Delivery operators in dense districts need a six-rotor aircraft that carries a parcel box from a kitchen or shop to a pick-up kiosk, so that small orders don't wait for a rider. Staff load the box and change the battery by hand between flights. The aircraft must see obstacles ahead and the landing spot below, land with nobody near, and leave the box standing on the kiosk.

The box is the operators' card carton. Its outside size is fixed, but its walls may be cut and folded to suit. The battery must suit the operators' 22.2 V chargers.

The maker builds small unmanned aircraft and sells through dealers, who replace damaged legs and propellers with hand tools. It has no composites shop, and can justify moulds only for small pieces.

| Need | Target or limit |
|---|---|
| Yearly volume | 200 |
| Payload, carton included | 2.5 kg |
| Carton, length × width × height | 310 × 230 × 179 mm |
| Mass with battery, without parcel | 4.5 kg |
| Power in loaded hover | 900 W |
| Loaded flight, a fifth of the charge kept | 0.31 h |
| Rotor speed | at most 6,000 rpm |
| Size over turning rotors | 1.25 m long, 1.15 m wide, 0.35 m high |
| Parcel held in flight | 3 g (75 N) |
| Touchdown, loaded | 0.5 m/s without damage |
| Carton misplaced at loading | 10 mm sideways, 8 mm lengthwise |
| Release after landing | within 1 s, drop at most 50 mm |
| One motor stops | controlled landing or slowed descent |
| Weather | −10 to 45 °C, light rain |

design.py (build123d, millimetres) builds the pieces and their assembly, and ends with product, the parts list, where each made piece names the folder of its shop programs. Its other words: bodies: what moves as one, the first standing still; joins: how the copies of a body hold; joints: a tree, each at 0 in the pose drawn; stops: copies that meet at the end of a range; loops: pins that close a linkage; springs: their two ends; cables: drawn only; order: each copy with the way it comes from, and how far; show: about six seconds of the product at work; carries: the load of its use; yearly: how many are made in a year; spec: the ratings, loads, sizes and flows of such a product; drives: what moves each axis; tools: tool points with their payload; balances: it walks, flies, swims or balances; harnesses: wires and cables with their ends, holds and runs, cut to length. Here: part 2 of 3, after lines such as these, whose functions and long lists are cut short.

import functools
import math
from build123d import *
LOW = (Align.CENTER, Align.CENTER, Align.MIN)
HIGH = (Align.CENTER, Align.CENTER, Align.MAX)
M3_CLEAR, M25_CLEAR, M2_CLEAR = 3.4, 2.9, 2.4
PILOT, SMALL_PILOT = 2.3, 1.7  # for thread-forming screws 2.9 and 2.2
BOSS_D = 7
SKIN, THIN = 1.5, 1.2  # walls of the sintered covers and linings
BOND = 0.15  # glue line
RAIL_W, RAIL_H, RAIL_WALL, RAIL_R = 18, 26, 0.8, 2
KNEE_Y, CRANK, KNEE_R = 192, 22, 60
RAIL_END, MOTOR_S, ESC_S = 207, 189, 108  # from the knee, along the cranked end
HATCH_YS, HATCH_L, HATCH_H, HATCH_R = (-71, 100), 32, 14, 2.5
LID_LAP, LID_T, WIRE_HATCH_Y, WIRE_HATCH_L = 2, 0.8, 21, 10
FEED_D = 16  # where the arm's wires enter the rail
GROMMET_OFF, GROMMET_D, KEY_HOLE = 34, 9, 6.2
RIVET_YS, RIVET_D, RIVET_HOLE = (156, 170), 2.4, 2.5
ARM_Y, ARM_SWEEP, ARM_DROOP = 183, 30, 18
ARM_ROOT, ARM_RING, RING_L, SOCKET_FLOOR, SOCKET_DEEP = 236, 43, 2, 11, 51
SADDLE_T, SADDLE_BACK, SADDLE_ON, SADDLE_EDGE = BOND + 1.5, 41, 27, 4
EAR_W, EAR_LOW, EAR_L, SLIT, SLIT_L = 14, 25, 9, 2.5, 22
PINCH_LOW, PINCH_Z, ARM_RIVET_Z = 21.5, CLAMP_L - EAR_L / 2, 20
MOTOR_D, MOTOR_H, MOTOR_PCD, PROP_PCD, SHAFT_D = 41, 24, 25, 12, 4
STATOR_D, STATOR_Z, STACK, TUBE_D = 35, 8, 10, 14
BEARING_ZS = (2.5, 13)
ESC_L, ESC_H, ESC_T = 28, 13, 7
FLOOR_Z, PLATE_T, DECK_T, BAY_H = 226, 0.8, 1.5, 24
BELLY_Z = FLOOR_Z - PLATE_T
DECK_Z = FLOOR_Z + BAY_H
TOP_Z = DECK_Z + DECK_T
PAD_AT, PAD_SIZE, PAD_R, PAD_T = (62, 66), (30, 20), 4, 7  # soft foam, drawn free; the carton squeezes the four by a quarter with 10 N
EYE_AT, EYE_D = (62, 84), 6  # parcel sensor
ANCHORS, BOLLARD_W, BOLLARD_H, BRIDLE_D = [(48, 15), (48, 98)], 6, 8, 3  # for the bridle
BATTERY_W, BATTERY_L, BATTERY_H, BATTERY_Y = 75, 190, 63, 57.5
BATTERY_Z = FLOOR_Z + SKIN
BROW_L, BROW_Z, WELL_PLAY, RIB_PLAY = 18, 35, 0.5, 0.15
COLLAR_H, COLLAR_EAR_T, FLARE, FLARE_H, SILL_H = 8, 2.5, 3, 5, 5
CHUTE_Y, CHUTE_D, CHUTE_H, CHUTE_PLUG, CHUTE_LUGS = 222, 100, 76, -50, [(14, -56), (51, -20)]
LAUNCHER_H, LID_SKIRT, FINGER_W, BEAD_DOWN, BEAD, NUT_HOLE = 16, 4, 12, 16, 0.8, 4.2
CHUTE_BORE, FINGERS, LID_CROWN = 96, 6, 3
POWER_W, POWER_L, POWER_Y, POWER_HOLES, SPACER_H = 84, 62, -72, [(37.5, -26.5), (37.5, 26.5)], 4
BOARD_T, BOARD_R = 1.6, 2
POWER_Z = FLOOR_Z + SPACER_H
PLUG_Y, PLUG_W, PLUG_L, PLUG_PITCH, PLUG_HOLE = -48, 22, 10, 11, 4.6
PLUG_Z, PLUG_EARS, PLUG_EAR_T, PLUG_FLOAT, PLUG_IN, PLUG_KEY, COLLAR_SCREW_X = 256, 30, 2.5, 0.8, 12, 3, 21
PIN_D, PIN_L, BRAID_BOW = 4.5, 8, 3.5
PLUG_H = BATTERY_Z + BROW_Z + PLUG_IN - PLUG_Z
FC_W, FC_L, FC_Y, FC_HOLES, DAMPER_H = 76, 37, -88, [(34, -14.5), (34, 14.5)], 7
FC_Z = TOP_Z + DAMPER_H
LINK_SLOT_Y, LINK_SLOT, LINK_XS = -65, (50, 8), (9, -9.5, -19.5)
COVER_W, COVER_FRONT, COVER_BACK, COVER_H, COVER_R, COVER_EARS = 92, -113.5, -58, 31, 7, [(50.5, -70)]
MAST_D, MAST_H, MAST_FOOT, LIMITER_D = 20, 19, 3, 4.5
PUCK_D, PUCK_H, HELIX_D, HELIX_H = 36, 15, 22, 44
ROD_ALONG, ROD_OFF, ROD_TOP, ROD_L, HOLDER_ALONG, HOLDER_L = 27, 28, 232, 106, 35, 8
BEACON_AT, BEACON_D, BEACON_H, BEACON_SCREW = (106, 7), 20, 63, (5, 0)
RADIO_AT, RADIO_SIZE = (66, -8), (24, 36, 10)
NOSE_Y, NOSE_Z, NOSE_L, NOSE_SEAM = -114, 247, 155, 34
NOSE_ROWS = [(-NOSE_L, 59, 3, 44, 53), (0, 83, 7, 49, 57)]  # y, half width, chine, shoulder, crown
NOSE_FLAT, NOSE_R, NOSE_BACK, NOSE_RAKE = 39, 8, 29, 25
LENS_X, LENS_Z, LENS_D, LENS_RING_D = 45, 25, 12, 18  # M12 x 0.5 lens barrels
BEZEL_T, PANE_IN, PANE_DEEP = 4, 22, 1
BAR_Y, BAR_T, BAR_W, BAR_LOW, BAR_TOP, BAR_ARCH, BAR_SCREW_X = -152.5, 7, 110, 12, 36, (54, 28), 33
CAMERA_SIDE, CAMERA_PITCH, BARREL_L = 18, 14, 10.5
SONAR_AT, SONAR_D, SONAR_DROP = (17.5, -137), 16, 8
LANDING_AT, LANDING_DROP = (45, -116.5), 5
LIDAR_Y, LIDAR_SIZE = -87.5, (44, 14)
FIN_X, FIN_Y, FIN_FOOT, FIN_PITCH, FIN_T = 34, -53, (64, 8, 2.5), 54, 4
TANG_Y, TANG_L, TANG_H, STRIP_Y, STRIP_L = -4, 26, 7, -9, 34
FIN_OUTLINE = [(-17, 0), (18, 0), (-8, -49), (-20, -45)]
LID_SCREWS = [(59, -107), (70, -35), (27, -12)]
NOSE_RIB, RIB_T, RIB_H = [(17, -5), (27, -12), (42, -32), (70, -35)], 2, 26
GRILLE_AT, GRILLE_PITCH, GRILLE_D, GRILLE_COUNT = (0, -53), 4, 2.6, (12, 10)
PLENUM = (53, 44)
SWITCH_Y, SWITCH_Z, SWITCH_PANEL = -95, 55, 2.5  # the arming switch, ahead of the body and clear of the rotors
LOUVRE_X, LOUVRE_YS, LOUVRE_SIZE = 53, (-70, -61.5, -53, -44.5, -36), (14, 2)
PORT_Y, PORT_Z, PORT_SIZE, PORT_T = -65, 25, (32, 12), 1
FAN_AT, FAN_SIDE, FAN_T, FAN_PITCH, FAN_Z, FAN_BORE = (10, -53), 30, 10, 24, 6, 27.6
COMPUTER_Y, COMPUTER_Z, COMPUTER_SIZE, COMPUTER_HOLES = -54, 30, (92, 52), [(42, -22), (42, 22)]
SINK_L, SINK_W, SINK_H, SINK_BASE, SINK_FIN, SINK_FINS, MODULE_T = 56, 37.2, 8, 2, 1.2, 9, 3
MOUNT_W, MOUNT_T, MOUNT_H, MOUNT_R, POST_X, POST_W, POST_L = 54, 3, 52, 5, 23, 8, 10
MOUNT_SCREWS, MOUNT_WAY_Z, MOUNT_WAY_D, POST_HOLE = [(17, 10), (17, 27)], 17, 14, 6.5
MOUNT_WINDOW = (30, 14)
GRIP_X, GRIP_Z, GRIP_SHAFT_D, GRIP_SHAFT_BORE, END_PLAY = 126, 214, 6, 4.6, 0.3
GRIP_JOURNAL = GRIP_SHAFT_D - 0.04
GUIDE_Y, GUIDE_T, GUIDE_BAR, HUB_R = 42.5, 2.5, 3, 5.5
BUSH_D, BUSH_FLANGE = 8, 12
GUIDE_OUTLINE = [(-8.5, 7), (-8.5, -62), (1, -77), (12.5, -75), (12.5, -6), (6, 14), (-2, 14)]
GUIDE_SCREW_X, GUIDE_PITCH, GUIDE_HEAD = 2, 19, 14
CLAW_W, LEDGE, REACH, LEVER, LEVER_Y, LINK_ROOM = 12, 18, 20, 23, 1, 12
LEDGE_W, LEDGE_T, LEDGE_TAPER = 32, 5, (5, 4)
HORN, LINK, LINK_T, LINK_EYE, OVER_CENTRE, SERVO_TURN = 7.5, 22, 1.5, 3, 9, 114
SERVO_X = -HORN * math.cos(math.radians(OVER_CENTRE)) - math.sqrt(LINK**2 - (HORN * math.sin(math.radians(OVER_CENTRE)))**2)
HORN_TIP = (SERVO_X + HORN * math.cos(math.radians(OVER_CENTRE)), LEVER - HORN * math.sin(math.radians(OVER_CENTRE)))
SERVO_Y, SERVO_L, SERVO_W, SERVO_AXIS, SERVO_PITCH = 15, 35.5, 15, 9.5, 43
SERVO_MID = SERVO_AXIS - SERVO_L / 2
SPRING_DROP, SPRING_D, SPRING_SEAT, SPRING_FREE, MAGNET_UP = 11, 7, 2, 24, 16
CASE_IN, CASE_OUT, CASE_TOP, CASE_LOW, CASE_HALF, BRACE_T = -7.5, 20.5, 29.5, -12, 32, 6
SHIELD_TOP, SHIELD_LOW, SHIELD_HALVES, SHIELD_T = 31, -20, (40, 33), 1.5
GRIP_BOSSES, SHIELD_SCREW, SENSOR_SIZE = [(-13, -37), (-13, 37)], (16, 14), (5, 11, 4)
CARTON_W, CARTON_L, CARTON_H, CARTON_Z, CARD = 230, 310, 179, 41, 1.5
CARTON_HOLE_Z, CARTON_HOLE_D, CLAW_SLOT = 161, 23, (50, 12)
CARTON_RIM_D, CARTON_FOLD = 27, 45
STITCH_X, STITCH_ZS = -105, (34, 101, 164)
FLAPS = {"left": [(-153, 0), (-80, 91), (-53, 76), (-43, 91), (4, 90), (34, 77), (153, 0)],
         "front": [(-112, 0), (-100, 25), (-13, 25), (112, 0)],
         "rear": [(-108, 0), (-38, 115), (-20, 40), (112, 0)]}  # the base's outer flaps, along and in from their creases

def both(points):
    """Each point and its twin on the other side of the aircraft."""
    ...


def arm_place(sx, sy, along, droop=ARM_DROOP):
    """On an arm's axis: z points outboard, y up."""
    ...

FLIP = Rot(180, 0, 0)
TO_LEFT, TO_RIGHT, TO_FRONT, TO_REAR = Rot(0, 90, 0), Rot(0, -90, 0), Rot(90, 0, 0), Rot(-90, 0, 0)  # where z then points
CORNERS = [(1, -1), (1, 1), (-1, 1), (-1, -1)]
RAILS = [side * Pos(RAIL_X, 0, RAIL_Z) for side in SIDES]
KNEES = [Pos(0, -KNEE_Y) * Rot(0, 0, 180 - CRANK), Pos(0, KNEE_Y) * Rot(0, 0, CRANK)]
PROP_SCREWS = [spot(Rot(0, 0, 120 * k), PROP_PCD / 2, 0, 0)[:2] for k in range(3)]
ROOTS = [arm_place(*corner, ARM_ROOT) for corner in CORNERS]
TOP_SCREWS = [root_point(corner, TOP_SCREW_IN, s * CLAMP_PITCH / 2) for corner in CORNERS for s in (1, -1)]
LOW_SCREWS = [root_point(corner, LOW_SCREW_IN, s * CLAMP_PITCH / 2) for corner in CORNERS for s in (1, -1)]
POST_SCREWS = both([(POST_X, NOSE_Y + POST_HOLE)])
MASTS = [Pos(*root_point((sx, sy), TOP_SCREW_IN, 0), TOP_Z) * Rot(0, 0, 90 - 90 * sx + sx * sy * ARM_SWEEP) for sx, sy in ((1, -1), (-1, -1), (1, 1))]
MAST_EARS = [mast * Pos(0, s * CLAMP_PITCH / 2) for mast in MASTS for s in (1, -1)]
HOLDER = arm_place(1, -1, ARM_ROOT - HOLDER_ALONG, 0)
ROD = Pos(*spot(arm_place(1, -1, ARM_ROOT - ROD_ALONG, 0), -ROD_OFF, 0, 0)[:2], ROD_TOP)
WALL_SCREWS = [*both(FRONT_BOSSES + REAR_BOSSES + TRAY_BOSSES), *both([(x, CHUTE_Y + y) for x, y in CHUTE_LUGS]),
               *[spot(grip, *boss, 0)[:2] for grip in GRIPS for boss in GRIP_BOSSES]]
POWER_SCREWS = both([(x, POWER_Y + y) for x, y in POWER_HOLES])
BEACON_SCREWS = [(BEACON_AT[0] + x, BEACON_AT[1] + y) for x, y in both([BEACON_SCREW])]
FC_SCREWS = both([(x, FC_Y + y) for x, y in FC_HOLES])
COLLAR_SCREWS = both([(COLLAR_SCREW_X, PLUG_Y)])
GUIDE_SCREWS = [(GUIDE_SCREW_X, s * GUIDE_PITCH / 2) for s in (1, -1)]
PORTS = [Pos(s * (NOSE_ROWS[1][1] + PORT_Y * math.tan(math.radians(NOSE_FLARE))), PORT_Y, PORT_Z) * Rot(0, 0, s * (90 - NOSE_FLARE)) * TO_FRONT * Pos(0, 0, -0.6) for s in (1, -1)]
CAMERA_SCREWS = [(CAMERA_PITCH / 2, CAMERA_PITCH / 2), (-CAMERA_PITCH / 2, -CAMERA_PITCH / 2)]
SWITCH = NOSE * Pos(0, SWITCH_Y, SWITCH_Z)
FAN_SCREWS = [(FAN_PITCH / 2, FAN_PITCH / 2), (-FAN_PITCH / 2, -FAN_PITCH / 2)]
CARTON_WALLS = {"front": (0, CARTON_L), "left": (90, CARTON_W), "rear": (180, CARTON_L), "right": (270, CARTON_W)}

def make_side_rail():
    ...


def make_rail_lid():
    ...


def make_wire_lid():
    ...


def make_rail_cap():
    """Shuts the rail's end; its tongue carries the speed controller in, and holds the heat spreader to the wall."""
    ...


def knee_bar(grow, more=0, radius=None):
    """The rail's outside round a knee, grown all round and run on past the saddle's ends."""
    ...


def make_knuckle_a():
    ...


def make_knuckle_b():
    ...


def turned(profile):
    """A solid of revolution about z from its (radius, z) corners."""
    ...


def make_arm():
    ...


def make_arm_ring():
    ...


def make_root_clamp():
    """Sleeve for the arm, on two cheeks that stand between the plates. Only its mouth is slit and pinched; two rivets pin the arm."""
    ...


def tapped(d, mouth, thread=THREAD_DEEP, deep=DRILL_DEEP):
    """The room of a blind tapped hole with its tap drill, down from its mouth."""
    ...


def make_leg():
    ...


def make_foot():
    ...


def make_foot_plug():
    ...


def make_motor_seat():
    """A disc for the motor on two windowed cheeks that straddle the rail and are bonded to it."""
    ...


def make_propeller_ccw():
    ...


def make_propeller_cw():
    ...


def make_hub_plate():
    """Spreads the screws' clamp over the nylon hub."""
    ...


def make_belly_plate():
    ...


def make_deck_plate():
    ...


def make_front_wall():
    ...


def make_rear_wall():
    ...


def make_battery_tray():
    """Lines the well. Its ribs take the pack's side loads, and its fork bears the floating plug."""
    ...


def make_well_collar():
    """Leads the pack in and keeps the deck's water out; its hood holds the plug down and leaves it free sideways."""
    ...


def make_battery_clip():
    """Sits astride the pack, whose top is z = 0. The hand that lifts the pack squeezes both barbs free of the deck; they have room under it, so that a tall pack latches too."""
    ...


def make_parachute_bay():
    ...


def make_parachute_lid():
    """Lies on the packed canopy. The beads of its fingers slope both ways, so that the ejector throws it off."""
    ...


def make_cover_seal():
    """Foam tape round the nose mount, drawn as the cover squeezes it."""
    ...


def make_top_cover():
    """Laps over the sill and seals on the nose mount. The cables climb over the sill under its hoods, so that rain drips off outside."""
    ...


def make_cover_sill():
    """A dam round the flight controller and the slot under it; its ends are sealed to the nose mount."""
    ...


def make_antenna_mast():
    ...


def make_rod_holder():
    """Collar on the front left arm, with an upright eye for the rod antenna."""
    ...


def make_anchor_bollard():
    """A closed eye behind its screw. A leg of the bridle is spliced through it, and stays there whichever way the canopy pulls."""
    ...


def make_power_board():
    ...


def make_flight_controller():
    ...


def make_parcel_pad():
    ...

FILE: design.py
# ---------------------------------------------------------------- nose

def nose_section(y, inset):
    """The nose's outline across, at y: flat belly, chines, upright sides and an arched roof."""
    front, rear = NOSE_ROWS
    half, chine, shoulder, crown = (a + (b - a) * (y - front[0]) / NOSE_L for a, b in zip(front[1:], rear[1:]))
    half, chine, shoulder, crown = half - inset, chine + inset, shoulder - inset, crown - inset
    with BuildSketch() as section:
        with BuildLine():
            Polyline((-half, shoulder), (-half, chine), (-NOSE_FLAT, inset), (NOSE_FLAT, inset), (half, chine), (half, shoulder))
            ThreePointArc((half, shoulder), (0, crown), (-half, shoulder))
        make_face()
        fillet([v for v in section.vertices() if abs(v.X) > NOSE_FLAT + 1], NOSE_R - inset)
    return section.sketch


@functools.cache
def nose_body(inset):
    """The nose's skin, or the room that lies inset within it and is open to the front."""
    sections = [Plane.XZ.offset(-y) * nose_section(y, inset).face() for y in (-NOSE_L - bool(inset), 2)]
    far = 120
    rake = (far - NOSE_BACK) * math.tan(math.radians(NOSE_RAKE))
    with BuildPart() as body:
        loft(sections, ruled=True)
        with BuildSketch(Plane.XY.offset(-10)) as plan:
            Polygon((far, -200), (far, -rake - 1.1 * inset), (NOSE_BACK, -inset), (-NOSE_BACK, -inset), (-far, -rake - 1.1 * inset), (-far, -200), align=None)
            fillet(plan.vertices().group_by(Axis.Y)[-1], 8)
        extrude(amount=80, mode=Mode.INTERSECT)
    return body.part


def make_lower_nose_shell():
    skin, room, half_wall = nose_body(0), nose_body(SKIN), nose_body(SKIN / 2)
    fin_screws = both([(FIN_X, FIN_Y + s * FIN_PITCH / 2) for s in (1, -1)])
    posts = both([(x, COMPUTER_Y + y) for x, y in COMPUTER_HOLES])
    fan_posts = [(FAN_AT[0] + x, FAN_AT[1] + y) for x, y in both(FAN_SCREWS)]
    bar_screws = both([(BAR_SCREW_X, BAR_Y + BAR_T / 2)])
    with BuildPart() as bosses:
        with Locations(GRILLE_AT):  # a shut box over the grille: the fan draws outside air only, and the louvres let it out
            Box(*PLENUM, FAN_Z, align=LOW)
            Box(PLENUM[0] - 2, PLENUM[1] - 2, FAN_Z - 1, align=LOW, mode=Mode.SUBTRACT)
        with Locations(FAN_AT):
            Hole(FAN_BORE / 2)
        for places, d, height in ((both(LID_SCREWS), 8, NOSE_SEAM), (posts, 6, COMPUTER_Z), (fin_screws, 5.5, 8), (fan_posts, 6.4, FAN_Z), (bar_screws, 7, BAR_LOW)):
            with Locations(*places):
                Cylinder(d / 2, height, align=LOW)
        with Locations(*both([(MOUNT_SCREWS[0][0], 0)])):
            Box(8, 13, NOSE_SEAM - 2.5, align=LOW)
        with BuildSketch():  # ribs lead the mount's load to the side walls and the upper shell
            for a, b in zip(both(NOSE_RIB), both(NOSE_RIB[1:])):
                SlotCenterPoint((Vector(a) + Vector(b)) / 2, b, RIB_T)
        extrude(amount=RIB_H)
        with Locations(*both([(FIN_X, FIN_Y + TANG_Y)])):
            Box(FIN_T + 5.3, TANG_L + 5.3, TANG_H, align=LOW)  # sockets for the fins' tangs
        with BuildSketch():
            with Locations((0, LIDAR_Y)):
                RectangleRounded(LIDAR_SIZE[0] + 3.2, LIDAR_SIZE[1] + 3.2, 4.5)
        extrude(amount=4)
        add(half_wall, mode=Mode.INTERSECT)
    with BuildPart() as shell:
        add(skin)
        with BuildSketch(Plane.XY.offset(1)):  # the raised panel round the sonar
            with Locations((0, SONAR_AT[1])):
                RectangleRounded(2 * NOSE_FLAT - 1, 33, 5)
        extrude(amount=-2.2)
        with Locations(*both([(*SONAR_AT, -SONAR_DROP)])):
            Cone(SONAR_D / 2 + 2, SONAR_D / 2 + 6, SONAR_DROP, align=LOW)
        add(room, mode=Mode.SUBTRACT)
        split(bisect_by=Plane.XY.offset(NOSE_SEAM), keep=Keep.BOTTOM)
        add(bosses.part)
        with Locations(*both([(*LANDING_AT, -LANDING_DROP)])):
            Cone(LENS_D / 2 + 1.5, LENS_D / 2 + 4.5, BARREL_L, align=LOW)
            Cylinder(LENS_D / 2 + BOND, BARREL_L, align=LOW, mode=Mode.SUBTRACT)
        with BuildSketch(Plane.XY.offset(-SONAR_DROP)):
            with Locations(*both([SONAR_AT])):
                Circle(SONAR_D / 2 + 0.2)
            with Locations((0, LIDAR_Y)):
                RectangleRounded(LIDAR_SIZE[0] + 2 * BOND, LIDAR_SIZE[1] + 2 * BOND, 3)
            with Locations(*both([(LOUVRE_X, y) for y in LOUVRE_YS])):
                Rectangle(*LOUVRE_SIZE)
            with Locations(*both([(FIN_X, FIN_Y + TANG_Y)])):
                Rectangle(FIN_T + 2 * BOND, TANG_L + 4 * BOND)
        extrude(amount=SONAR_DROP + 8, mode=Mode.SUBTRACT)
        with BuildSketch():
            grille = [Vector(GRILLE_AT) + place.position for place in GridLocations(GRILLE_PITCH, GRILLE_PITCH, *GRILLE_COUNT).local_locations]
            with Locations(*[p for p in grille if all((p - Vector(post)).length > 5 for post in fan_posts)]):
                Circle(GRILLE_D / 2)
        extrude(amount=2 * SKIN, mode=Mode.SUBTRACT)
        for places, seat in ((both(LID_SCREWS), NOSE_SEAM - 4), (bar_screws, BAR_LOW - 3)):
            with Locations(*[(x, y, seat) for x, y in places]):
                Cylinder(2.5, 40, align=HIGH, mode=Mode.SUBTRACT)
                Cylinder(M25_CLEAR / 2, 10, mode=Mode.SUBTRACT)
        with Locations(*[(x, y, COMPUTER_Z) for x, y in posts], *fin_screws):
            Cylinder(SMALL_PILOT / 2, 16, mode=Mode.SUBTRACT)
        with Locations(*[(FAN_AT[0] + x, FAN_AT[1] + y, FAN_Z) for x, y in FAN_SCREWS]):
            Cylinder(1.75, 5, align=HIGH, mode=Mode.SUBTRACT)
        with BuildSketch(Plane.XZ):
            with Locations(*both(MOUNT_SCREWS)):
                Circle(2)
            with Locations((0, MOUNT_WAY_Z)):
                Circle(MOUNT_WAY_D / 2)
        extrude(amount=7, mode=Mode.SUBTRACT)
        for port in PORTS:
            with BuildSketch(Plane(port)):
                RectangleRounded(PORT_SIZE[0] + 0.6, PORT_SIZE[1] + 0.6, 3.3)
            extrude(amount=2, mode=Mode.SUBTRACT)
            with Locations(port):
                Box(PORT_SIZE[0] - 8, PORT_SIZE[1] - 5, 4, mode=Mode.SUBTRACT)
    return shell.part


def make_upper_nose_shell():
    skin, room, half_wall = nose_body(0), nose_body(SKIN), nose_body(SKIN / 2)
    with BuildPart() as bosses:
        with Locations(*[(x, y, NOSE_SEAM) for x, y in both(LID_SCREWS)]):
            Cylinder(BOSS_D / 2, 30, align=LOW)
        add(half_wall, mode=Mode.INTERSECT)
    with BuildPart() as shell:
        add(skin)
        add(room, mode=Mode.SUBTRACT)
        split(bisect_by=Plane.XY.offset(NOSE_SEAM), keep=Keep.TOP)
        add(bosses.part)
        with Locations((0, SWITCH_Y, SWITCH_Z)):
            Cylinder(9, SWITCH_PANEL, align=HIGH)
            Hole(3.2)
        for port in PORTS:  # a lip on each side finds the lower shell
            with Locations(port * Pos(0, NOSE_SEAM - PORT_Z, 0.6 - SKIN - 0.15)):
                Box(40, 5, 1.2, align=HIGH)
                Box(40, 2.5, 1, align=(Align.CENTER, Align.MIN, Align.CENTER))
        with Locations(*[(x, y, NOSE_SEAM) for x, y in both(LID_SCREWS)]):
            Cylinder(1.75, 6, align=LOW, mode=Mode.SUBTRACT)
    return shell.part


def make_camera_bezel():
    outline, panes = nose_section(-NOSE_L, SKIN + 0.2), nose_section(-NOSE_L, SKIN + 2)
    with BuildPart() as bezel:
        extrude(outline, amount=BEZEL_T, dir=(0, 0, 1))
        with BuildSketch(Plane.XY.offset(BEZEL_T)) as pane:  # a sunk pane round each lens
            add(panes)
            Rectangle(2 * PANE_IN, 200, mode=Mode.SUBTRACT)
            fillet([v for v in pane.vertices() if abs(abs(v.X) - PANE_IN) < 0.01], 3)
        extrude(amount=PANE_DEEP, dir=(0, 0, -1), mode=Mode.SUBTRACT)
        with Locations(*both([(LENS_X, LENS_Z, BEZEL_T)])):
            CounterBoreHole(LENS_D / 2 + 0.25, LENS_RING_D / 2, 2 * PANE_DEEP)
    return bezel.part


def make_stereo_bar():
    """Stands across the nose; z = 0 is the face that the cameras are screwed to."""
    with BuildPart() as bar:
        with BuildSketch():
            with Locations((0, (BAR_LOW + BAR_TOP) / 2)):
                RectangleRounded(BAR_W, BAR_TOP - BAR_LOW, 2)
            with Locations((0, BAR_LOW + 4)):
                RectangleRounded(*BAR_ARCH, 6, mode=Mode.SUBTRACT)
            with Locations(*both([(LENS_X, LENS_Z)])):
                Circle(LENS_D / 2 + BOND, mode=Mode.SUBTRACT)
                with Locations(*[(x, -y) for x, y in CAMERA_SCREWS]):
                    Circle(1, mode=Mode.SUBTRACT)
        extrude(amount=BAR_T)
        for s in (1, -1):
            add(tapped(2.5, Pos(s * BAR_SCREW_X, BAR_LOW, BAR_T / 2) * TO_FRONT), mode=Mode.SUBTRACT)
    return bar.part


def make_nose_mount():
    """Bulkhead for the nose; z = 0 is its front face, and two posts reach back between the plates."""
    rise = NOSE_Z - FLOOR_Z
    with BuildPart() as mount:
        with BuildSketch() as face:
            Rectangle(MOUNT_W, MOUNT_H, align=(Align.CENTER, Align.MIN))
            fillet(face.vertices().group_by(Axis.Y)[-1], MOUNT_R)
            with Locations(*both([(x, rise + z) for x, z in MOUNT_SCREWS])):
                Circle(M3_CLEAR / 2, mode=Mode.SUBTRACT)
            with Locations((0, rise + MOUNT_WAY_Z)):
                Circle(MOUNT_WAY_D / 2, mode=Mode.SUBTRACT)
        extrude(amount=-MOUNT_T)
        with Locations(*both([(POST_X, BAY_H / 2)])):
            Box(POST_W, BAY_H, POST_L, align=HIGH)
        with BuildSketch(Plane.XY.offset(-MOUNT_T)):
            with Locations((0, BAY_H / 2)):
                RectangleRounded(*MOUNT_WINDOW, 4)
        extrude(amount=MOUNT_T - 1, mode=Mode.SUBTRACT)
        for s in (1, -1):
            add(tapped(3, Pos(s * POST_X, 0, -POST_HOLE) * TO_FRONT), mode=Mode.SUBTRACT)
            add(tapped(3, Pos(s * POST_X, BAY_H, -POST_HOLE) * TO_REAR), mode=Mode.SUBTRACT)
    return mount.part


def sink_outline():
    pitch = (SINK_W - SINK_FIN) / (SINK_FINS - 1)
    corners = [(-SINK_W / 2, 0)]
    for k in range(SINK_FINS):
        y = k * pitch - SINK_W / 2
        corners += [(y, -SINK_BASE), (y, -SINK_H), (y + SINK_FIN, -SINK_H), (y + SINK_FIN, -SINK_BASE)]
    return [corners[0], *corners[2:-1], (SINK_W / 2, 0)]


def make_heat_sink():
    with BuildPart() as sink:
        with BuildSketch(Plane.YZ):
            Polygon(*sink_outline(), align=None)
        extrude(amount=SINK_L / 2, both=True)
    return sink.part


def make_antenna_fin():
    length, width, thick = FIN_FOOT
    with BuildPart() as fin:
        with BuildSketch(Plane.YZ) as blade:
            Polygon(*FIN_OUTLINE[::-1], align=None)
            fillet(blade.vertices().sort_by(Axis.Y)[:2], 2)
        extrude(amount=FIN_T / 2, both=True)
        chamfer([e for e in fin.edges() if abs(e.center().X) > 1 and e.center().Z < -1], 1)
        with BuildSketch():
            SlotOverall(length, width, rotation=90)
            with Locations((0, FIN_PITCH / 2), (0, -FIN_PITCH / 2)):
                Circle(M2_CLEAR / 2, mode=Mode.SUBTRACT)
        extrude(amount=-thick)
        with Locations((0, TANG_Y)):
            Box(FIN_T, TANG_L, TANG_H, align=LOW)
        chamfer(fin.edges().group_by(Axis.Z)[-1], 0.4)
        with Locations((0, STRIP_Y, TANG_H + 1)):
            Box(1 + 2 * BOND, 10, STRIP_L, align=HIGH, mode=Mode.SUBTRACT)  # pocket for the antenna strip
    return fin.part


def make_port_cover():
    with BuildPart() as cover:
        with BuildSketch():
            RectangleRounded(*PORT_SIZE, 3)
        extrude(amount=PORT_T)
    return cover.part


# ---------------------------------------------------------------- gripper

def make_gripper_housing():
    """Hood over the claw, wall between the plates, cradle for the servo and seats for the guides."""
    floor, deck, boss_end = FLOOR_Z - GRIP_Z, DECK_Z - GRIP_Z, GUIDE_Y - 1.2
    ears = [SERVO_X + SERVO_MID + s * SERVO_PITCH / 2 for s in (1, -1)]
    corner = (Align.MIN, Align.CENTER, Align.MIN)
    with BuildPart() as housing:
        with BuildSketch(Plane.YZ.offset(CASE_IN)) as hood:
            with Locations((0, CASE_LOW)):
                Rectangle(2 * CASE_HALF, CASE_TOP - CASE_LOW, align=(Align.CENTER, Align.MIN))
            fillet(hood.vertices(), 5)
            offset(amount=-SKIN, mode=Mode.SUBTRACT)
            with Locations((0, CASE_LOW)):
                Rectangle(CLAW_W + 4, 6, mode=Mode.SUBTRACT)
        extrude(amount=CASE_OUT - CASE_IN)
        with Locations((CASE_IN - SKIN, 0, floor)):
            Box(SKIN + 0.5, 82, BAY_H, align=corner)
        with Locations((CASE_IN - 3, -4, floor)):
            Box(6, 22, CASE_TOP - SKIN - floor, align=corner, mode=Mode.SUBTRACT)  # the lever and the sensor's lead pass here
        with Locations((CASE_IN - 4, 0, CASE_TOP)):
            Box(4, 2 * GRIP_BOSSES[1][1], deck - CASE_TOP, align=corner)  # lintel over that opening
        for y in (CASE_HALF - SKIN, SKIN - CASE_HALF - BRACE_T):  # braces from the bearings to the posts
            with BuildSketch(Plane.XZ.offset(y)):
                Polygon((6, 0), (6, floor), (CASE_IN, CASE_TOP - 5), (CASE_IN - 8, CASE_TOP - 5), (CASE_IN - 8, floor), (CASE_IN, floor), (CASE_IN, 0), align=None)
            extrude(amount=BRACE_T)
        with Locations(*[(x, y, floor) for x, y in GRIP_BOSSES]):
            Box(BOSS_D + 2, BOSS_D, BAY_H, align=LOW)
            Cylinder(PILOT / 2, BAY_H, align=LOW, mode=Mode.SUBTRACT)
        with BuildSketch(Plane.XY.offset(floor)):
            Polygon((ears[1] - 3, SERVO_Y + 7), (ears[1] - 3, 8), (HORN_TIP[0] - 2, 8), (HORN_TIP[0] - 2, LEVER_Y), (HORN_TIP[0] + 3, LEVER_Y),
                    (HORN_TIP[0] + 3, 8), (CASE_IN - 1, 8), (CASE_IN - 1, SERVO_Y + 7), align=None)
        extrude(amount=LEVER - SERVO_W / 2 - floor - 0.3)
        with Locations(*[(x, SERVO_Y + 3.5, floor) for x in ears]):
            Box(6, 7, BAY_H, align=LOW)
        with Locations((ears[0], SERVO_Y + 6, floor)):
            Box(CASE_IN - 1 - ears[0], 2, BAY_H, align=corner)
        with Locations(*[Pos(x, SERVO_Y, LEVER) * TO_REAR for x in ears]):
            Cylinder(SMALL_PILOT / 2, 7, align=LOW, mode=Mode.SUBTRACT)
        with Locations((HORN_TIP[0] + 0.5, LEVER_Y + 2, floor)):
            Box(5, 4, HORN_TIP[1] - 3 - floor, align=LOW)  # the horn rests here, past dead centre
        with Locations((0, -SENSOR_SIZE[1] - 1, floor)):
            Box(8, 2, CASE_TOP - floor - 1, align=LOW)  # carries the lock sensor
        for s in (1, -1):
            with BuildSketch(Plane.XZ.offset(s * GUIDE_Y)):
                with Locations((GUIDE_SCREW_X, 0)):
                    SlotCenterToCenter(GUIDE_PITCH, BOSS_D, rotation=90)
                with Locations(*GUIDE_SCREWS):
                    Circle(PILOT / 2, mode=Mode.SUBTRACT)
            extrude(amount=s * (CASE_HALF - 1 - GUIDE_Y))
        for turn in (TO_FRONT, TO_REAR):
            with Locations(turn * Pos(0, 0, boss_end)):
                Cylinder(BUSH_FLANGE / 2 + 0.3, 2, align=LOW, mode=Mode.SUBTRACT)
                Cylinder(BUSH_FLANGE / 2 + 0.5, boss_end - CASE_HALF + 1, align=HIGH)
                Cylinder(BUSH_D / 2 + BOND, 14, align=HIGH, mode=Mode.SUBTRACT)
        with Locations(Pos(SHIELD_SCREW[0], 0, SHIELD_SCREW[1]) * TO_FRONT):
            Hole(M2_CLEAR / 2)
    return housing.part


def make_gripper_cover():
    """The grey shield; x = 0 is the face that lies on the housing."""
    top, low = SHIELD_HALVES
    with BuildPart() as cover:
        with BuildSketch(Plane.YZ) as shield:
            Polygon((-low, SHIELD_LOW), (low, SHIELD_LOW), (top, SHIELD_TOP), (-top, SHIELD_TOP), align=None)
            fillet(shield.vertices(), 8)
        extrude(amount=SHIELD_T)
        chamfer(cover.faces().sort_by(Axis.X)[-1].edges(), 1)
        for s in (1, -1):
            with Locations((0, s * (CASE_HALF - SKIN - 3.1), SHIELD_SCREW[1])):
                Box(8, 6, 7, align=(Align.MAX, Align.CENTER, Align.CENTER))
        with Locations(Pos(SHIELD_SCREW[0] - CASE_OUT, 0, SHIELD_SCREW[1]) * TO_FRONT):
            Hole(SMALL_PILOT / 2)
        with Locations(Pos(0, 0, -SPRING_DROP) * TO_RIGHT):
            Cone(2.7, 2.2, 3, align=LOW)  # seat of the closing spring
    return cover.part


def make_gripper_claw():
    """Drawn lying on its side: x outboard, y up, z along the shaft."""
    with BuildPart() as claw:
        with BuildSketch() as side:
            Polygon((4, -LEDGE - LEDGE_T), (4, -7), (HUB_R, -3), (HUB_R, 3), (3.2, LEVER), (-3.2, LEVER), (-HUB_R, 3), (-HUB_R, -LEDGE),
                    (-REACH, -LEDGE), (-REACH, -LEDGE - 1.5), (-5, -LEDGE - LEDGE_T), align=None)
            fillet(side.vertices().sort_by_distance((-HUB_R, -LEDGE, 0))[0], 3.2)
            fillet([v for v in side.vertices() if v.X > -HUB_R + 0.1 and v.Y < LEVER - 1], 3.5)
            with Locations((0, LEVER)):
                Circle(3.2)
        extrude(amount=LEDGE_W / 2, both=True)
        with Locations(*[(0, -LEDGE, s * (LEDGE_W + CLAW_W) / 2) for s in (1, -1)]):  # only the ledge keeps the full width
            Box(3 * REACH, 3 * LEVER, LEDGE_W, align=(Align.CENTER, Align.MIN, Align.CENTER), mode=Mode.SUBTRACT)
        with BuildSketch(Plane.XZ):  # its tip tapers, to find the slot
            Polygon((-REACH, LEDGE_W / 2 - LEDGE_TAPER[1]), (LEDGE_TAPER[0] - REACH, LEDGE_W / 2), (-REACH, LEDGE_W / 2), align=None)
            mirror(about=Plane.XZ)
        extrude(amount=2 * LEDGE, mode=Mode.SUBTRACT)
        with Locations((0, LINK_ROOM, -LEVER_Y)):
            Box(20, 20, CLAW_W, align=(Align.CENTER, Align.MIN, Align.MIN), mode=Mode.SUBTRACT)  # room for the link
        Hole(GRIP_SHAFT_D / 2)
        with Locations((0, LEVER)):
            Hole(1)
        with Locations(TO_LEFT):
            Hole(1)  # cross pin
        with Locations((0, MAGNET_UP, -LEVER_Y)):
            Cylinder(1.55, 1, align=HIGH, mode=Mode.SUBTRACT)
        with Locations(Pos(SPRING_SEAT, -SPRING_DROP) * TO_LEFT):
            Cylinder(SPRING_D / 2 + 0.5, 6, align=LOW, mode=Mode.SUBTRACT)
    return claw.part


def make_gripper_shaft():
    """A tube that lies between the two guides."""
    r, bore, half = GRIP_JOURNAL / 2, GRIP_SHAFT_BORE / 2, GUIDE_Y - END_PLAY / 2
    blank = turned([(bore, -half), (r - 0.3, -half), (r, 0.3 - half), (r, half - 0.3), (r - 0.3, half), (bore, half)])
    with BuildPart() as shaft:
        add(blank)
        with Locations(TO_LEFT):
            Hole(1)
    return shaft.part


def make_parcel_guide():
    """A flat truss, screwed upright to the housing, that centres the carton; its foot is the lead-in."""
    foot, head = Vector(GUIDE_OUTLINE[1]) + (1.5, 1), Vector(GUIDE_OUTLINE[4]) - (1.5, 4)
    with BuildSketch() as windows:
        Polygon(*GUIDE_OUTLINE, align=None)
        offset(amount=-GUIDE_BAR, kind=Kind.INTERSECTION)
        Rectangle(40, 2 * GUIDE_HEAD, mode=Mode.SUBTRACT)
        SlotCenterPoint((foot + head) / 2, head, GUIDE_BAR, mode=Mode.SUBTRACT)
        fillet(windows.vertices(), 0.5)
    with BuildPart() as guide:
        with BuildSketch() as side:
            Polygon(*GUIDE_OUTLINE, align=None)
            fillet(side.vertices(), 2.5)
            add(windows.sketch, mode=Mode.SUBTRACT)
            with Locations(*GUIDE_SCREWS):
                Circle(M3_CLEAR / 2 - 0.1, mode=Mode.SUBTRACT)
        extrude(amount=GUIDE_T)
    return guide.part


def make_gripper_link():
    with BuildPart() as link:
        with BuildSketch():
            with Locations((LINK / 2, 0)):
                SlotCenterToCenter(LINK, 6.4)
            with Locations((0, 0), (LINK, 0)):
                Circle(LINK_EYE / 2, mode=Mode.SUBTRACT)
        extrude(amount=LINK_T)
    return link.part


# ---------------------------------------------------------------- carton

def carton_cuts(wall):
    """Openings of one wall, seen from outside, from the middle of its foot."""
    with BuildSketch() as cuts:
        if wall == "front":
            with Locations((0, CARTON_HOLE_Z)):
                Circle(CARTON_HOLE_D / 2)
            with Locations(*[(STITCH_X + s, z + 2.5 * s) for z in STITCH_ZS for s in (1, -1)]):
                SlotOverall(10, 1.6, rotation=-50)  # the seam's stitches, as slits
        else:
            with Locations((0, GRIP_Z - LEDGE - CARTON_Z + 0.1)):  # the claw lifts the carton by this much at dead centre
                RectangleRounded(*CLAW_SLOT, 2, align=(Align.CENTER, Align.MAX))
    return cuts.sketch


def make_carton():
    walls = {name: Rot(0, 0, turn) * Pos(0, -across / 2) for name, (turn, across) in CARTON_WALLS.items()}
    cuts = [walls[name] * TO_FRONT * carton_cuts(name) for name in ("front", "left", "right")]
    with BuildPart() as carton:
        with BuildSketch(Plane.XY.offset(CARD)):
            RectangleRounded(CARTON_W, CARTON_L, CARD)
        extrude(amount=CARTON_H - CARD)
        with Locations((0, 0, 2 * CARD)):
            Box(CARTON_W - 2 * CARD, CARTON_L - 2 * CARD, CARTON_H - 3 * CARD, align=LOW, mode=Mode.SUBTRACT)
        with Locations(*both([(CARTON_W / 2 - 1.5 * CARD, 0, CARTON_H - CARD)])):
            Box(CARD, CARTON_L - 4 * CARD, CARTON_FOLD, align=HIGH)  # the side walls are folded double at the slots
        with Locations(walls["front"] * Pos(0, 0, CARTON_HOLE_Z) * TO_FRONT):
            Cylinder(CARTON_RIM_D / 2, 1)
        with BuildSketch():
            for name, outline in FLAPS.items():
                with Locations(walls[name]):
                    Polygon(*outline[::-1], align=None)
        extrude(amount=CARD)
        for cut in cuts:
            extrude(cut, amount=3 * CARD, both=True, mode=Mode.SUBTRACT)
    return carton.part


# ---------------------------------------------------------------- bought units

def make_motor_base():
    with BuildPart() as base:
        Cylinder(MOTOR_D / 2, 7, align=LOW)
        chamfer(base.edges().group_by(Axis.Z)[0], 2)
        with Locations((0, 0, 5)):
            Cylinder(MOTOR_D / 2 - 1.2, 2, align=LOW, mode=Mode.SUBTRACT)
        with PolarLocations(13, 4, 45):
            Hole(4.8)
        with Locations((0, 0, 4.5)), PolarLocations(MOTOR_D / 2, 8, 22.5):
            Box(4, 8, 2, mode=Mode.SUBTRACT)  # air and drain slots
        Cylinder(TUBE_D / 2, BEARING_ZS[1] + 4, align=LOW)
        Hole(4.5)
        with Locations(*[(0, 0, z) for z in (0, *BEARING_ZS)]):
            Cylinder(5.5, 4, align=LOW, mode=Mode.SUBTRACT)
        with PolarLocations(MOTOR_PCD / 2, 4):
            Hole(1.5)
    return base.part


def make_motor_stator():
    with BuildPart() as stator:
        with Locations((0, 0, STATOR_Z + STACK / 2)):
            Cylinder(STATOR_D / 2, STACK)
            Cylinder(STATOR_D / 2 - 1.2, STACK, mode=Mode.SUBTRACT)
            with PolarLocations(STATOR_D / 2, 12, 15):
                Box(4, 1.8, STACK, mode=Mode.SUBTRACT)
            with PolarLocations(13.1, 12):
                Box(6.6, 4.8, STACK + 3.6)  # twelve wound teeth
        with Locations((0, 0, STATOR_Z)):
            Cylinder(10.4, STACK - 1, align=LOW)
        Hole(TUBE_D / 2)
    return stator.part


def make_motor_bearing():
    return turned([(2.02, 0), (3, 0), (3, 0.3), (4.6, 0.3), (4.6, 0), (5.5, 0), (5.5, 4), (4.6, 4), (4.6, 3.7), (3, 3.7), (3, 4), (2.02, 4)])


def make_motor_magnet_ring():
    with BuildPart() as ring:
        with BuildSketch(Plane.XY.offset(STATOR_Z)):
            Circle(MOTOR_D / 2)
            Circle(MOTOR_D / 2 - 1.2, mode=Mode.SUBTRACT)
            with PolarLocations(STATOR_D / 2 + 1.2, 14):
                Rectangle(1.8, 6)
        extrude(amount=STACK)
    return ring.part


def make_motor_bell():
    """Cap, propeller seat, shaft and retaining ring."""
    r, low, s = MOTOR_D / 2, STATOR_Z + STACK, SHAFT_D / 2
    blank = turned([(0, 1), (s, 1), (s, 1.8), (3, 1.8), (3, 2.45), (s, 2.45), (s, 17.05), (3, 17.05), (3, 17.5), (8.8, 17.5), (8.8, 21), (r - 1.5, 21),
                    (r - 1.5, low), (r, low), (r, 21.5), (r - 1.2, 22.7), (10, 22.7), (10, MOTOR_H), (s, MOTOR_H), (s, MOTOR_H + 4.6), (s - 0.4, MOTOR_H + 5), (0, MOTOR_H + 5)])
    with BuildPart() as bell:
        add(blank)
        with PolarLocations(14.5, 6, 30):
            Hole(3.8)
        with Locations(*[(x, y, MOTOR_H) for x, y in PROP_SCREWS]):
            Cylinder(1.5, 6, align=HIGH, mode=Mode.SUBTRACT)
    return bell.part


def block(width, length, height, radius=1):
    with BuildPart() as unit:
        with BuildSketch():
            RectangleRounded(width, length, radius)
        extrude(amount=height)
    return unit.part


def make_speed_controller():
    """Its heat spreader lies on x = 0; supply leads at -y, phases at +y."""
    with BuildPart() as esc:
        with BuildSketch(Plane.YZ):
            RectangleRounded(ESC_L, ESC_H, 2)
        extrude(amount=ESC_T)
        chamfer(esc.faces().sort_by(Axis.X)[-1].edges(), 0.6)
    return esc.part


def make_grommet():
    r = GROMMET_D / 2
    return turned([(r - 1, 1), (r + 1.2, 1), (r + 1.2, 0), (r, 0), (r, -RAIL_WALL), (r + 1.2, -RAIL_WALL), (r + 1.2, -RAIL_WALL - 1), (r - 1, -RAIL_WALL - 1)])


def make_knee_grommet():
    """Lines the hole where the arm's wires enter the rail, and follows the wall into the bend."""
    lips, wall = (knee_bar(lip) - knee_bar(-RAIL_WALL - lip, 1) for lip in (0.8, 0))
    hole = Pos(0, ARM_Y - KNEE_Y) * TO_RIGHT
    with BuildPart() as groove:
        add(wall)
        with Locations(hole):
            Cylinder(FEED_D / 2, RAIL_W, align=LOW, mode=Mode.SUBTRACT)
    with BuildPart() as grommet:
        with BuildSketch(Plane(hole)):
            Circle(FEED_D / 2 + 1)
            Circle(FEED_D / 2 - 1, mode=Mode.SUBTRACT)
        extrude(amount=RAIL_W)
        add(lips, mode=Mode.INTERSECT)
        add(groove.part, mode=Mode.SUBTRACT)
    return grommet.part


def make_hole_plug():
    r = KEY_HOLE / 2
    return turned([(0, 1), (r, 0.8), (r + 1.2, 0), (r, 0), (r, -RAIL_WALL), (r + 0.4, -RAIL_WALL), (r - 0.5, -RAIL_WALL - 1.5), (0, -RAIL_WALL - 1.5)])


def make_edge_trim():
    """Guards the leads that pass the deck; the plate's edge is y = 0."""
    with BuildPart() as trim:
        with BuildSketch(Plane.YZ):
            with Locations((-0.8, 0)):
                RectangleRounded(3, DECK_T + 1.4, 0.5)
            Rectangle(3, DECK_T, align=(Align.MAX, Align.CENTER), mode=Mode.SUBTRACT)
        extrude(amount=LINK_SLOT[0] / 2 - 3, both=True)
    return trim.part


def plug_outline(play):
    with BuildSketch() as keyed:
        Rectangle(PLUG_W + 2 * play, PLUG_L + 2 * play)
        chamfer(keyed.vertices().group_by(Axis.X)[-1], PLUG_KEY)
    return keyed.sketch


def make_battery():
    """Cased pack; a keyed pocket under its brow takes the plug's nose before the pins meet."""
    pocket = Pos(0, PLUG_Y - BATTERY_Y, BROW_Z) * plug_outline(0.15)
    with BuildPart() as pack:
        with BuildSketch():
            with Locations((0, -BROW_L / 2)):
                RectangleRounded(BATTERY_W, BATTERY_L + BROW_L, 5)
        extrude(amount=BATTERY_H)
        fillet(pack.edges().group_by(Axis.Z)[-1], 4)
        with BuildSketch():
            Rectangle(2 * BATTERY_W, 2 * BATTERY_L)
            RectangleRounded(BATTERY_W, BATTERY_L, 5, mode=Mode.SUBTRACT)
        extrude(amount=BROW_Z, mode=Mode.SUBTRACT)
        with Locations(*both([(BATTERY_W / 2, s * 45, BATTERY_H - 14) for s in (1, -1)])):
            Box(4, 40, 8, mode=Mode.SUBTRACT)  # finger grips
        extrude(pocket, amount=PLUG_IN + 0.5, mode=Mode.SUBTRACT)
        with Locations(*both([(PLUG_PITCH / 2, PLUG_Y - BATTERY_Y, BROW_Z + PLUG_IN)])):
            Cylinder(PIN_D / 2, PIN_L + 1.5, align=LOW, mode=Mode.SUBTRACT)
    return pack.part


def make_battery_plug():
    """Its two ears float between the tray's fork and the collar's hood."""
    nose = plug_outline(0)
    with BuildPart() as plug:
        extrude(nose, amount=PLUG_H)
        chamfer(plug.edges().group_by(Axis.Z)[-1], 1.5)
        Box(PLUG_EARS, PLUG_L, PLUG_EAR_T, align=LOW)
        with Locations(*both([(PLUG_PITCH / 2, 0)])):
            Hole(PIN_D / 2)
    return plug.part


def make_battery_contact():
    r, top = PIN_D / 2, PLUG_H + PIN_L
    return turned([(0, 0), (r, 0), (r, top - 0.8), (r - 0.8, top), (0, top)])

def make_battery_braid():
    """The sleeved copper rope from a contact to the board; its bow lets the plug float."""
    low, top = BOARD_T + 1, PLUG_Z - POWER_Z
    with BuildPart() as braid:
        with BuildLine(Plane.YZ) as line:
            Line((0, -1), (0, low))
            Spline((0, low), (-BRAID_BOW, (low + top) / 2), (0, top), tangents=[(0, 1), (0, 1)])
        with BuildSketch(Plane.XY.offset(-1)):
            Circle(PIN_D / 2)
        sweep(path=line.wire())
    return braid.part


def make_parachute_launcher():
    r = CHUTE_BORE / 2 - 0.3
    return turned([(0, 0), (r - 1, 0), (r, 1), (r, LAUNCHER_H), (0, LAUNCHER_H)])


def make_parachute():
    """Packed to 0.45 g/cm3, it fills the bay up to the lid."""
    r, rim = CHUTE_BORE / 2 - 0.3, CHUTE_H - SKIN - LAUNCHER_H
    return turned([(0, 0), (r - 1, 0), (r, 1), (r, rim - 0.5), (r - 10, rim + LID_CROWN - THIN), (0, rim + LID_CROWN - THIN)])


def make_satellite_receiver():
    r = PUCK_D / 2
    with BuildPart() as puck:
        Cylinder(r, 3, align=LOW)
        with Locations((0, 0, 3)):
            Cone(r - 1, r - 3, PUCK_H - 3, align=LOW)
        fillet(puck.edges().group_by(Axis.Z)[-1], 5)
        Cylinder(MAST_D / 2 - 2.5 - BOND, 2, align=HIGH)
    return puck.part


def make_helical_antenna():
    r, spigot = HELIX_D / 2, MAST_D / 2 - 2.5 - BOND
    ribs = [p for z in (6, 11, 16) for p in ((r, z), (r - 0.6, z + 0.6), (r, z + 1.2))]
    return turned([(0, -2), (spigot, -2), (spigot, 0), (r, 0), *ribs, (r - 0.5, HELIX_H - 3), (r - 3, HELIX_H), (0, HELIX_H)])


def make_rod_antenna():
    return turned([(0, 0), (5, 0), (6.5, -1.5), (6.5, -3), (5.5, -3), (5.5, -40), (4.5, -52), (3, -54), (3, 1.5 - ROD_L), (1.8, -ROD_L), (0, -ROD_L)])


def make_beacon():
    with BuildPart() as beacon:
        Cylinder(BEACON_D / 2, BEACON_H, align=LOW)
        fillet(beacon.edges().group_by(Axis.Z)[-1], 4)
        with Locations(*both([BEACON_SCREW])):
            Cylinder(1.5, 6, align=LOW, mode=Mode.SUBTRACT)
    return beacon.part


def make_camera():
    """The board's front face is z = 0, and the lens looks toward -z."""
    with BuildPart() as camera:
        Box(CAMERA_SIDE, CAMERA_SIDE, BOARD_T, align=LOW)
        with Locations(*CAMERA_SCREWS):
            Hole(1.1)
        Box(8, 4, 5, align=LOW)
        Cylinder(LENS_D / 2, BARREL_L, align=HIGH)
        with Locations((0, 0, -BARREL_L)):
            Cone(4.8, 3, 1, align=LOW, mode=Mode.SUBTRACT)
    return camera.part


def make_sonar():
    with BuildPart() as sonar:
        with Locations(*both([(SONAR_AT[0], 0)])):
            Cylinder(SONAR_D / 2, SONAR_DROP + SKIN - 0.3, align=HIGH)
        Box(2 * SONAR_AT[0] + SONAR_D + 2, SONAR_D + 2, BOARD_T, align=LOW)
        Box(8, 5, 6, align=LOW)
    return sonar.part


def make_laser_rangefinder():
    with BuildPart() as lidar:
        with BuildSketch():
            RectangleRounded(*LIDAR_SIZE, 3)
        extrude(amount=12)
        with BuildSketch(Plane.XY.offset(4)):
            RectangleRounded(LIDAR_SIZE[0] + 3, LIDAR_SIZE[1] + 3, 4)
        extrude(amount=1.5)
        with Locations((-11, 0), (11, 0)):
            Cylinder(5, 0.6, align=LOW, mode=Mode.SUBTRACT)
    return lidar.part


def make_vision_computer():
    """Carrier board with the processor module under it, and the modem and sockets on top."""
    width, length = COMPUTER_SIZE
    with BuildPart() as computer:
        Box(width, length, BOARD_T, align=LOW)
        with Locations(*both(COMPUTER_HOLES)):
            Hole(M2_CLEAR / 2)
        Box(68, 42, MODULE_T, align=HIGH)
        Box(42, 28, 4.5, align=LOW)
        with Locations((0, 2.5 - length / 2)):
            Box(72, 5, 6, align=LOW)
        with Locations((0, length / 2 - 2.5), (16, length / 2 - 2.5)):
            Box(11, 5, 6, align=LOW)
    return computer.part


def make_fan_frame():
    with BuildPart() as frame:
        with BuildSketch():
            RectangleRounded(FAN_SIDE, FAN_SIDE, 2.5)
            Circle(FAN_BORE / 2, mode=Mode.SUBTRACT)
            with GridLocations(FAN_PITCH, FAN_PITCH, 2, 2):
                Circle(1.6, mode=Mode.SUBTRACT)
        extrude(amount=FAN_T)
        with BuildSketch(Plane.XY.offset(FAN_T)):
            Circle(8)
            with PolarLocations(11, 3, 90):
                Rectangle(7, 2.5)
        extrude(amount=-1.8)
        with Locations((0, 0, FAN_T)):
            Cylinder(1.5, 7, align=HIGH)
    return frame.part


def make_fan_impeller():
    with BuildPart() as impeller:
        with Locations((0, 0, 4.3)):
            Cylinder(8, 7.6)
            with PolarLocations(10.2, 7):
                Box(5.6, 7, 0.6, rotation=(40, 0, 0))
        with Locations((0, 0, 2.9)):
            Cylinder(1.53, 7, align=LOW, mode=Mode.SUBTRACT)
    return impeller.part


def make_servo_case():
    with BuildPart() as case:
        with BuildSketch(Plane.XY.offset(-22)):
            with Locations((SERVO_MID, 0)):
                RectangleRounded(SERVO_L, SERVO_W, 1)
        extrude(amount=29)
        with BuildSketch():
            with Locations((SERVO_MID, 0)):
                RectangleRounded(SERVO_PITCH + 5.5, SERVO_W, 1.5)
                with GridLocations(SERVO_PITCH, 0, 2, 1):
                    Circle(1.3, mode=Mode.SUBTRACT)
        extrude(amount=2)
        Cylinder(3, 7, align=LOW, mode=Mode.SUBTRACT)
    return case.part


def make_servo_horn():
    """The 25-tooth output spline with its aluminium horn."""
    top = SERVO_Y - LEVER_Y
    with BuildPart() as horn:
        Cylinder(2.95, top, align=LOW)
        with Locations((0, 0, top)):
            Cylinder(4.5, top - 7.2, align=HIGH)
        with BuildSketch(Plane.XY.offset(top)):
            SlotCenterPoint((HORN / 2, 0), (HORN, 0), 6)
            with Locations((HORN, 0)):
                Circle(1, mode=Mode.SUBTRACT)
        extrude(amount=-4)
    return horn.part


def make_arming_switch():
    with BuildPart() as switch:
        with Locations((0, 0, -SWITCH_PANEL)):
            Box(13, 8, 10, align=HIGH)
            Box(10, 0.8, 13, align=HIGH)
            Cylinder(3, 7, align=LOW)
            Cone(1.2, 1.6, 16, align=LOW)
    return switch.part


def make_switch_nut():
    with BuildPart() as nut:
        with BuildSketch():
            RegularPolygon(4, 6, major_radius=False)
            Circle(3, mode=Mode.SUBTRACT)
        extrude(amount=2)
    return nut.part


def make_damper():
    return turned([(0, -4), (1.5, -4), (1.5, 0), (3.3, 0), (3.3, 2), (2.8, DAMPER_H / 2), (3.3, DAMPER_H - 2), (3.3, DAMPER_H), (1.5, DAMPER_H), (1.5, 2), (0, 2)])


def screw(d, length, head):
    """A screw with a hexagon socket; head is its (radius, z) outline from the bearing face up."""
    blank = turned([(0, -length), (0.4 * d, -length), (d / 2, 0.1 * d - length), (d / 2, 0), *head, (0, head[-1][1])])
    with BuildPart() as piece:
        add(blank)
        with BuildSketch(Plane.XY.offset(head[-1][1])):
            RegularPolygon(0.37 * d, 6)
        extrude(amount=-0.6 * head[-1][1], mode=Mode.SUBTRACT)
    return piece.part


def button_screw(length):
    return screw(3, length, [(2.85, 0), (2.85, 0.3), (2.4, 1), (1.3, 1.65)])


def cap_screw(d, length):
    r = {2: 1.9, 2.5: 2.25, 3: 2.75}[d]
    return screw(d, length, [(r, 0), (r, 0.9 * d), (r - 0.1 * d, d)])


def tapping_screw(d, length):
    return screw(d, length, [(0.95 * d, 0), (0.95 * d, 0.48 * d), (0.62 * d, 0.83 * d)])


def lock_nut(d, flats):
    with BuildPart() as nut:
        with BuildSketch():
            RegularPolygon(flats / 2, 6, major_radius=False)
        extrude(amount=0.8 * d)
        Cylinder(flats / 2 - 0.25, d + 1, align=LOW)
        Hole(d / 2)
    return nut.part


def make_anchor_post():
    with BuildPart() as post:
        with BuildSketch():
            RegularPolygon(2.75, 6, major_radius=False, rotation=30)
            Circle(1.5, mode=Mode.SUBTRACT)
        extrude(amount=BAY_H)
    return post.part


def sleeve(outside, bore, length):
    return turned([(bore / 2, 0), (outside / 2, 0), (outside / 2, length), (bore / 2, length)])


def make_rivet():
    r, grip = RIVET_D / 2, SADDLE_T + RAIL_WALL
    return turned([(0.6, 0.8), (1.5, 0.7), (2.5, 0), (r, 0), (r, -grip), (1.8, -grip), (1.8, -grip - 1.2), (r, -grip - 2), (0.6, -grip - 2)])


def make_bush():
    bore, r, flange = GRIP_SHAFT_D / 2 + 0.01, BUSH_D / 2, BUSH_FLANGE / 2
    return turned([(bore, 1), (flange, 1), (flange, 0), (r, 0), (r, -4.5), (r - 0.3, -5), (bore, -5)])


def make_link_pin():
    return screw(2, 3.5, [(1.48, 0), (1.48, 1.8), (2.5, 1.8), (2.5, 3.2)])


if __name__ == "__main__":
    rail, lid, cap, knuckle_a, knuckle_b = make_side_rail(), make_rail_lid(), make_rail_cap(), make_knuckle_a(), make_knuckle_b()
    arm, ring, clamp, leg, foot, foot_plug = make_arm(), make_arm_ring(), make_root_clamp(), make_leg(), make_foot(), make_foot_plug()
    seat, base, stator, bearing = make_motor_seat(), make_motor_base(), make_motor_stator(), make_motor_bearing()
    magnets, bell, ccw, cw = make_motor_magnet_ring(), make_motor_bell(), make_propeller_ccw(), make_propeller_cw()
    esc, grommet, rivet, nut, damper = make_speed_controller(), make_grommet(), make_rivet(), lock_nut(3, 5.5), make_damper()
    front_wall, rear_wall, pad, mast, puck = make_front_wall(), make_rear_wall(), make_parcel_pad(), make_antenna_mast(), make_satellite_receiver()
    housing, shield, claw, shaft = make_gripper_housing(), make_gripper_cover(), make_gripper_claw(), make_gripper_shaft()
    guide, link, link_pin, bush, servo, horn = make_parcel_guide(), make_gripper_link(), make_link_pin(), make_bush(), make_servo_case(), make_servo_horn()
    camera, fin, port_cover, strip, lock_sensor = make_camera(), make_antenna_fin(), make_port_cover(), block(1, 9.6, STRIP_L, 0.2), block(*SENSOR_SIZE, 0.5)
    wire_lid, knee_grommet, hole_plug, hub_plate, bollard = make_wire_lid(), make_knee_grommet(), make_hole_plug(), make_hub_plate(), make_anchor_bollard()
    m3x6, m3x8, m3x12, m3x14, m3x25, pinch = *map(button_screw, (6, 8, 12, 14, 25)), cap_screw(3, 14)
    m25x8, m25x14, m2x6, tapping, small_tapping = cap_screw(2.5, 8), cap_screw(2.5, 14), cap_screw(2, 6), tapping_screw(2.9, 9.5), tapping_screw(2.2, 6.5)
    spacer, insert, small_insert, spring = sleeve(6, 3.2, SPACER_H), sleeve(4, 3, -4), sleeve(3.5, 2.5, -4), sleeve(SPRING_D, SPRING_D - 1.2, CASE_OUT - SPRING_SEAT)
    deck_nut = turned([(1.5, -0.97), (2.12, -0.97), (2.12, 0), (3.15, 0), (3.15, 1.5), (1.5, 1.5)])
    pin, magnet = sleeve(2, 1.2, 10), turned([(0, 0), (1.5, 0), (1.5, 1), (0, 1)])
    walls = [Pos(0, 0, FLOOR_Z + BAY_H / 2) * Rot(0, turn, 0) for turn in (0, 180)]
    link_slope = math.degrees(math.asin((LEVER - HORN_TIP[1]) / LINK))

    assembly = Compound(children=[
        Pos(0, 0, BELLY_Z) * make_belly_plate(),  # Belly plate-1
        Pos(0, 0, DECK_Z) * make_deck_plate(),  # Deck plate-1
        Pos(0, LINK_SLOT_Y - LINK_SLOT[1] / 2, DECK_Z + DECK_T / 2) * make_edge_trim(),  # Edge trim-1
        *[place * front_wall for place in walls],  # Front wall
        *[place * rear_wall for place in walls],  # Rear wall
        Pos(0, BATTERY_Y, FLOOR_Z) * make_battery_tray(),  # Battery tray-1
        Pos(0, BATTERY_Y, TOP_Z) * make_well_collar(),  # Well collar-1
        *[Pos(x, y, TOP_Z + COLLAR_EAR_T) * tapping for x, y in COLLAR_SCREWS],  # Collar screw
        Pos(0, BATTERY_Y, BATTERY_Z) * make_battery(),  # Battery-1
        Pos(0, BATTERY_Y, BATTERY_Z + BATTERY_H) * make_battery_clip(),  # Battery clip-1
        Pos(0, CHUTE_Y, FLOOR_Z) * make_parachute_bay(),  # Parachute bay-1
        Pos(0, CHUTE_Y, FLOOR_Z + SKIN) * make_parachute_launcher(),  # Parachute launcher-1
        Pos(0, CHUTE_Y, FLOOR_Z + SKIN + LAUNCHER_H) * make_parachute(),  # Parachute-1
        Pos(0, CHUTE_Y, FLOOR_Z + CHUTE_H) * make_parachute_lid(),  # Parachute lid-1
        *[Pos(x, y, FLOOR_Z) * make_anchor_post() for x, y in both(ANCHORS)],  # Anchor post
        *[Pos(x, y, TOP_Z) * bollard for x, y in both(ANCHORS)],  # Anchor bollard
        *[Pos(x, y, TOP_Z + BOLLARD_H) * pinch for x, y in both(ANCHORS)],  # Anchor screw
        *[Pos(x, y, BELLY_Z) * FLIP * tapping for x, y in WALL_SCREWS],  # Belly screw
        *[Pos(x, y, TOP_Z) * tapping for x, y in WALL_SCREWS],  # Deck screw
        *[Pos(x, y, BELLY_Z) * FLIP * m3x6 for x, y in LOW_SCREWS + POST_SCREWS + both(ANCHORS)],  # Lower frame screw
        *[Pos(x, y, TOP_Z) * m3x6 for x, y in TOP_SCREWS[4:6] + POST_SCREWS],  # Upper frame screw
        *[Pos(sx * PAD_AT[0], sy * PAD_AT[1], BELLY_Z - PAD_T) * pad for sx, sy in CORNERS],  # Parcel pad
        Pos(*EYE_AT, FLOOR_Z) * block(12, 12, 7),  # Parcel sensor-1
        SWITCH * make_arming_switch(),  # Arming switch-1
        SWITCH * make_switch_nut(),  # Switch nut-1

        Pos(0, POWER_Y, POWER_Z) * make_power_board(),  # Power board-1
        Pos(0, PLUG_Y, PLUG_Z) * make_battery_plug(),  # Battery plug-1
        *[Pos(s * PLUG_PITCH / 2, PLUG_Y, PLUG_Z) * make_battery_contact() for s in (-1, 1)],  # Battery contact
        *[Pos(s * PLUG_PITCH / 2, PLUG_Y, POWER_Z) * make_battery_braid() for s in (-1, 1)],  # Battery braid
        *[Pos(x, y, FLOOR_Z) * spacer for x, y in POWER_SCREWS],  # Board spacer
        *[Pos(x, y, BELLY_Z) * FLIP * m3x12 for x, y in POWER_SCREWS],  # Board screw
        *[Pos(x, y, POWER_Z + BOARD_T) * nut for x, y in POWER_SCREWS],  # Board nut
        Pos(0, FC_Y, FC_Z) * make_flight_controller(),  # Flight controller-1
        *[Pos(x, y, DECK_Z) * FLIP * deck_nut for x, y in FC_SCREWS + both(COVER_EARS)],  # Deck nut
        *[Pos(x, y, TOP_Z) * damper for x, y in FC_SCREWS],  # Damper
        *[Pos(x, y, FC_Z + BOARD_T) * m3x6 for x, y in FC_SCREWS],  # Controller screw
        Pos(0, FC_Y, TOP_Z) * make_cover_sill(),  # Cover sill-1
        Pos(0, FC_Y, TOP_Z) * make_cover_seal(),  # Cover seal-1
        Pos(0, FC_Y, TOP_Z) * make_top_cover(),  # Top cover-1
        *[Pos(x, y, TOP_Z + 2) * m3x6 for x, y in both(COVER_EARS)],  # Cover screw
        *[place * mast for place in MASTS],  # Antenna mast
        *[place * sleeve(LIMITER_D, 3.2, MAST_FOOT) for place in MAST_EARS],  # Mast sleeve
        *[place * Pos(0, 0, MAST_FOOT) * sleeve(7, 3.2, 0.5) for place in MAST_EARS],  # Mast washer
        *[place * Pos(0, 0, MAST_FOOT + 0.5) * button_screw(10) for place in MAST_EARS],  # Mast screw
        *[place * Pos(0, 0, MAST_H) * puck for place in MASTS[:2]],  # Satellite receiver
        MASTS[2] * Pos(0, 0, MAST_H) * make_helical_antenna(),  # Helical antenna-1
        HOLDER * make_rod_holder(),  # Rod holder-1
        ROD * make_rod_antenna(),  # Rod antenna-1
        Pos(*RADIO_AT, TOP_Z) * block(*RADIO_SIZE, 2),  # Backup radio-1
        Pos(*BEACON_AT, TOP_Z) * make_beacon(),  # Beacon-1
        *[Pos(x, y, DECK_Z) * FLIP * m3x6 for x, y in BEACON_SCREWS],  # Beacon screw

        *[place * rail for place in RAILS],  # Side rail
        *[place * Pos(-RAIL_W / 2, y) * TO_RIGHT * lid for place in RAILS for y in HATCH_YS],  # Rail lid
        *[place * Pos(-RAIL_W / 2, WIRE_HATCH_Y) * TO_RIGHT * wire_lid for place in RAILS],  # Wire lid
        *[place * Rot(turn, 0, 0) * Pos(0, KNEE_Y) * knee_grommet for place in RAILS for turn in (180, 0)],  # Knee grommet
        *[place * Pos(0, s * MOTOR_PCD / 2, RAIL_H / 2) * hole_plug for place in RAILS for s in (1, -1)],  # Hole plug
        *[place * knee * Pos(0, RAIL_END) * TO_REAR * cap for place in RAILS for knee in KNEES],  # Rail cap
        *[place * Pos(0, KNEE_Y) * knuckle_a for place in RAILS],  # Knuckle A
        *[place * Pos(0, -KNEE_Y) * knuckle_b for place in RAILS],  # Knuckle B
        *[place * Pos(0, s * y, -RAIL_H / 2 - SADDLE_T) * FLIP * rivet for place in RAILS for s in (-1, 1) for y in RIVET_YS],  # Rivet
        *[place * arm for place in ROOTS],  # Arm
        *[arm_place(*corner, ARM_RING + RING_L) * ring for corner in CORNERS],  # Arm ring
        *[place * clamp for place in ROOTS],  # Root clamp
        *[place * Pos(EAR_W / 2, -PINCH_LOW, PINCH_Z) * TO_LEFT * pinch for place in ROOTS],  # Pinch screw
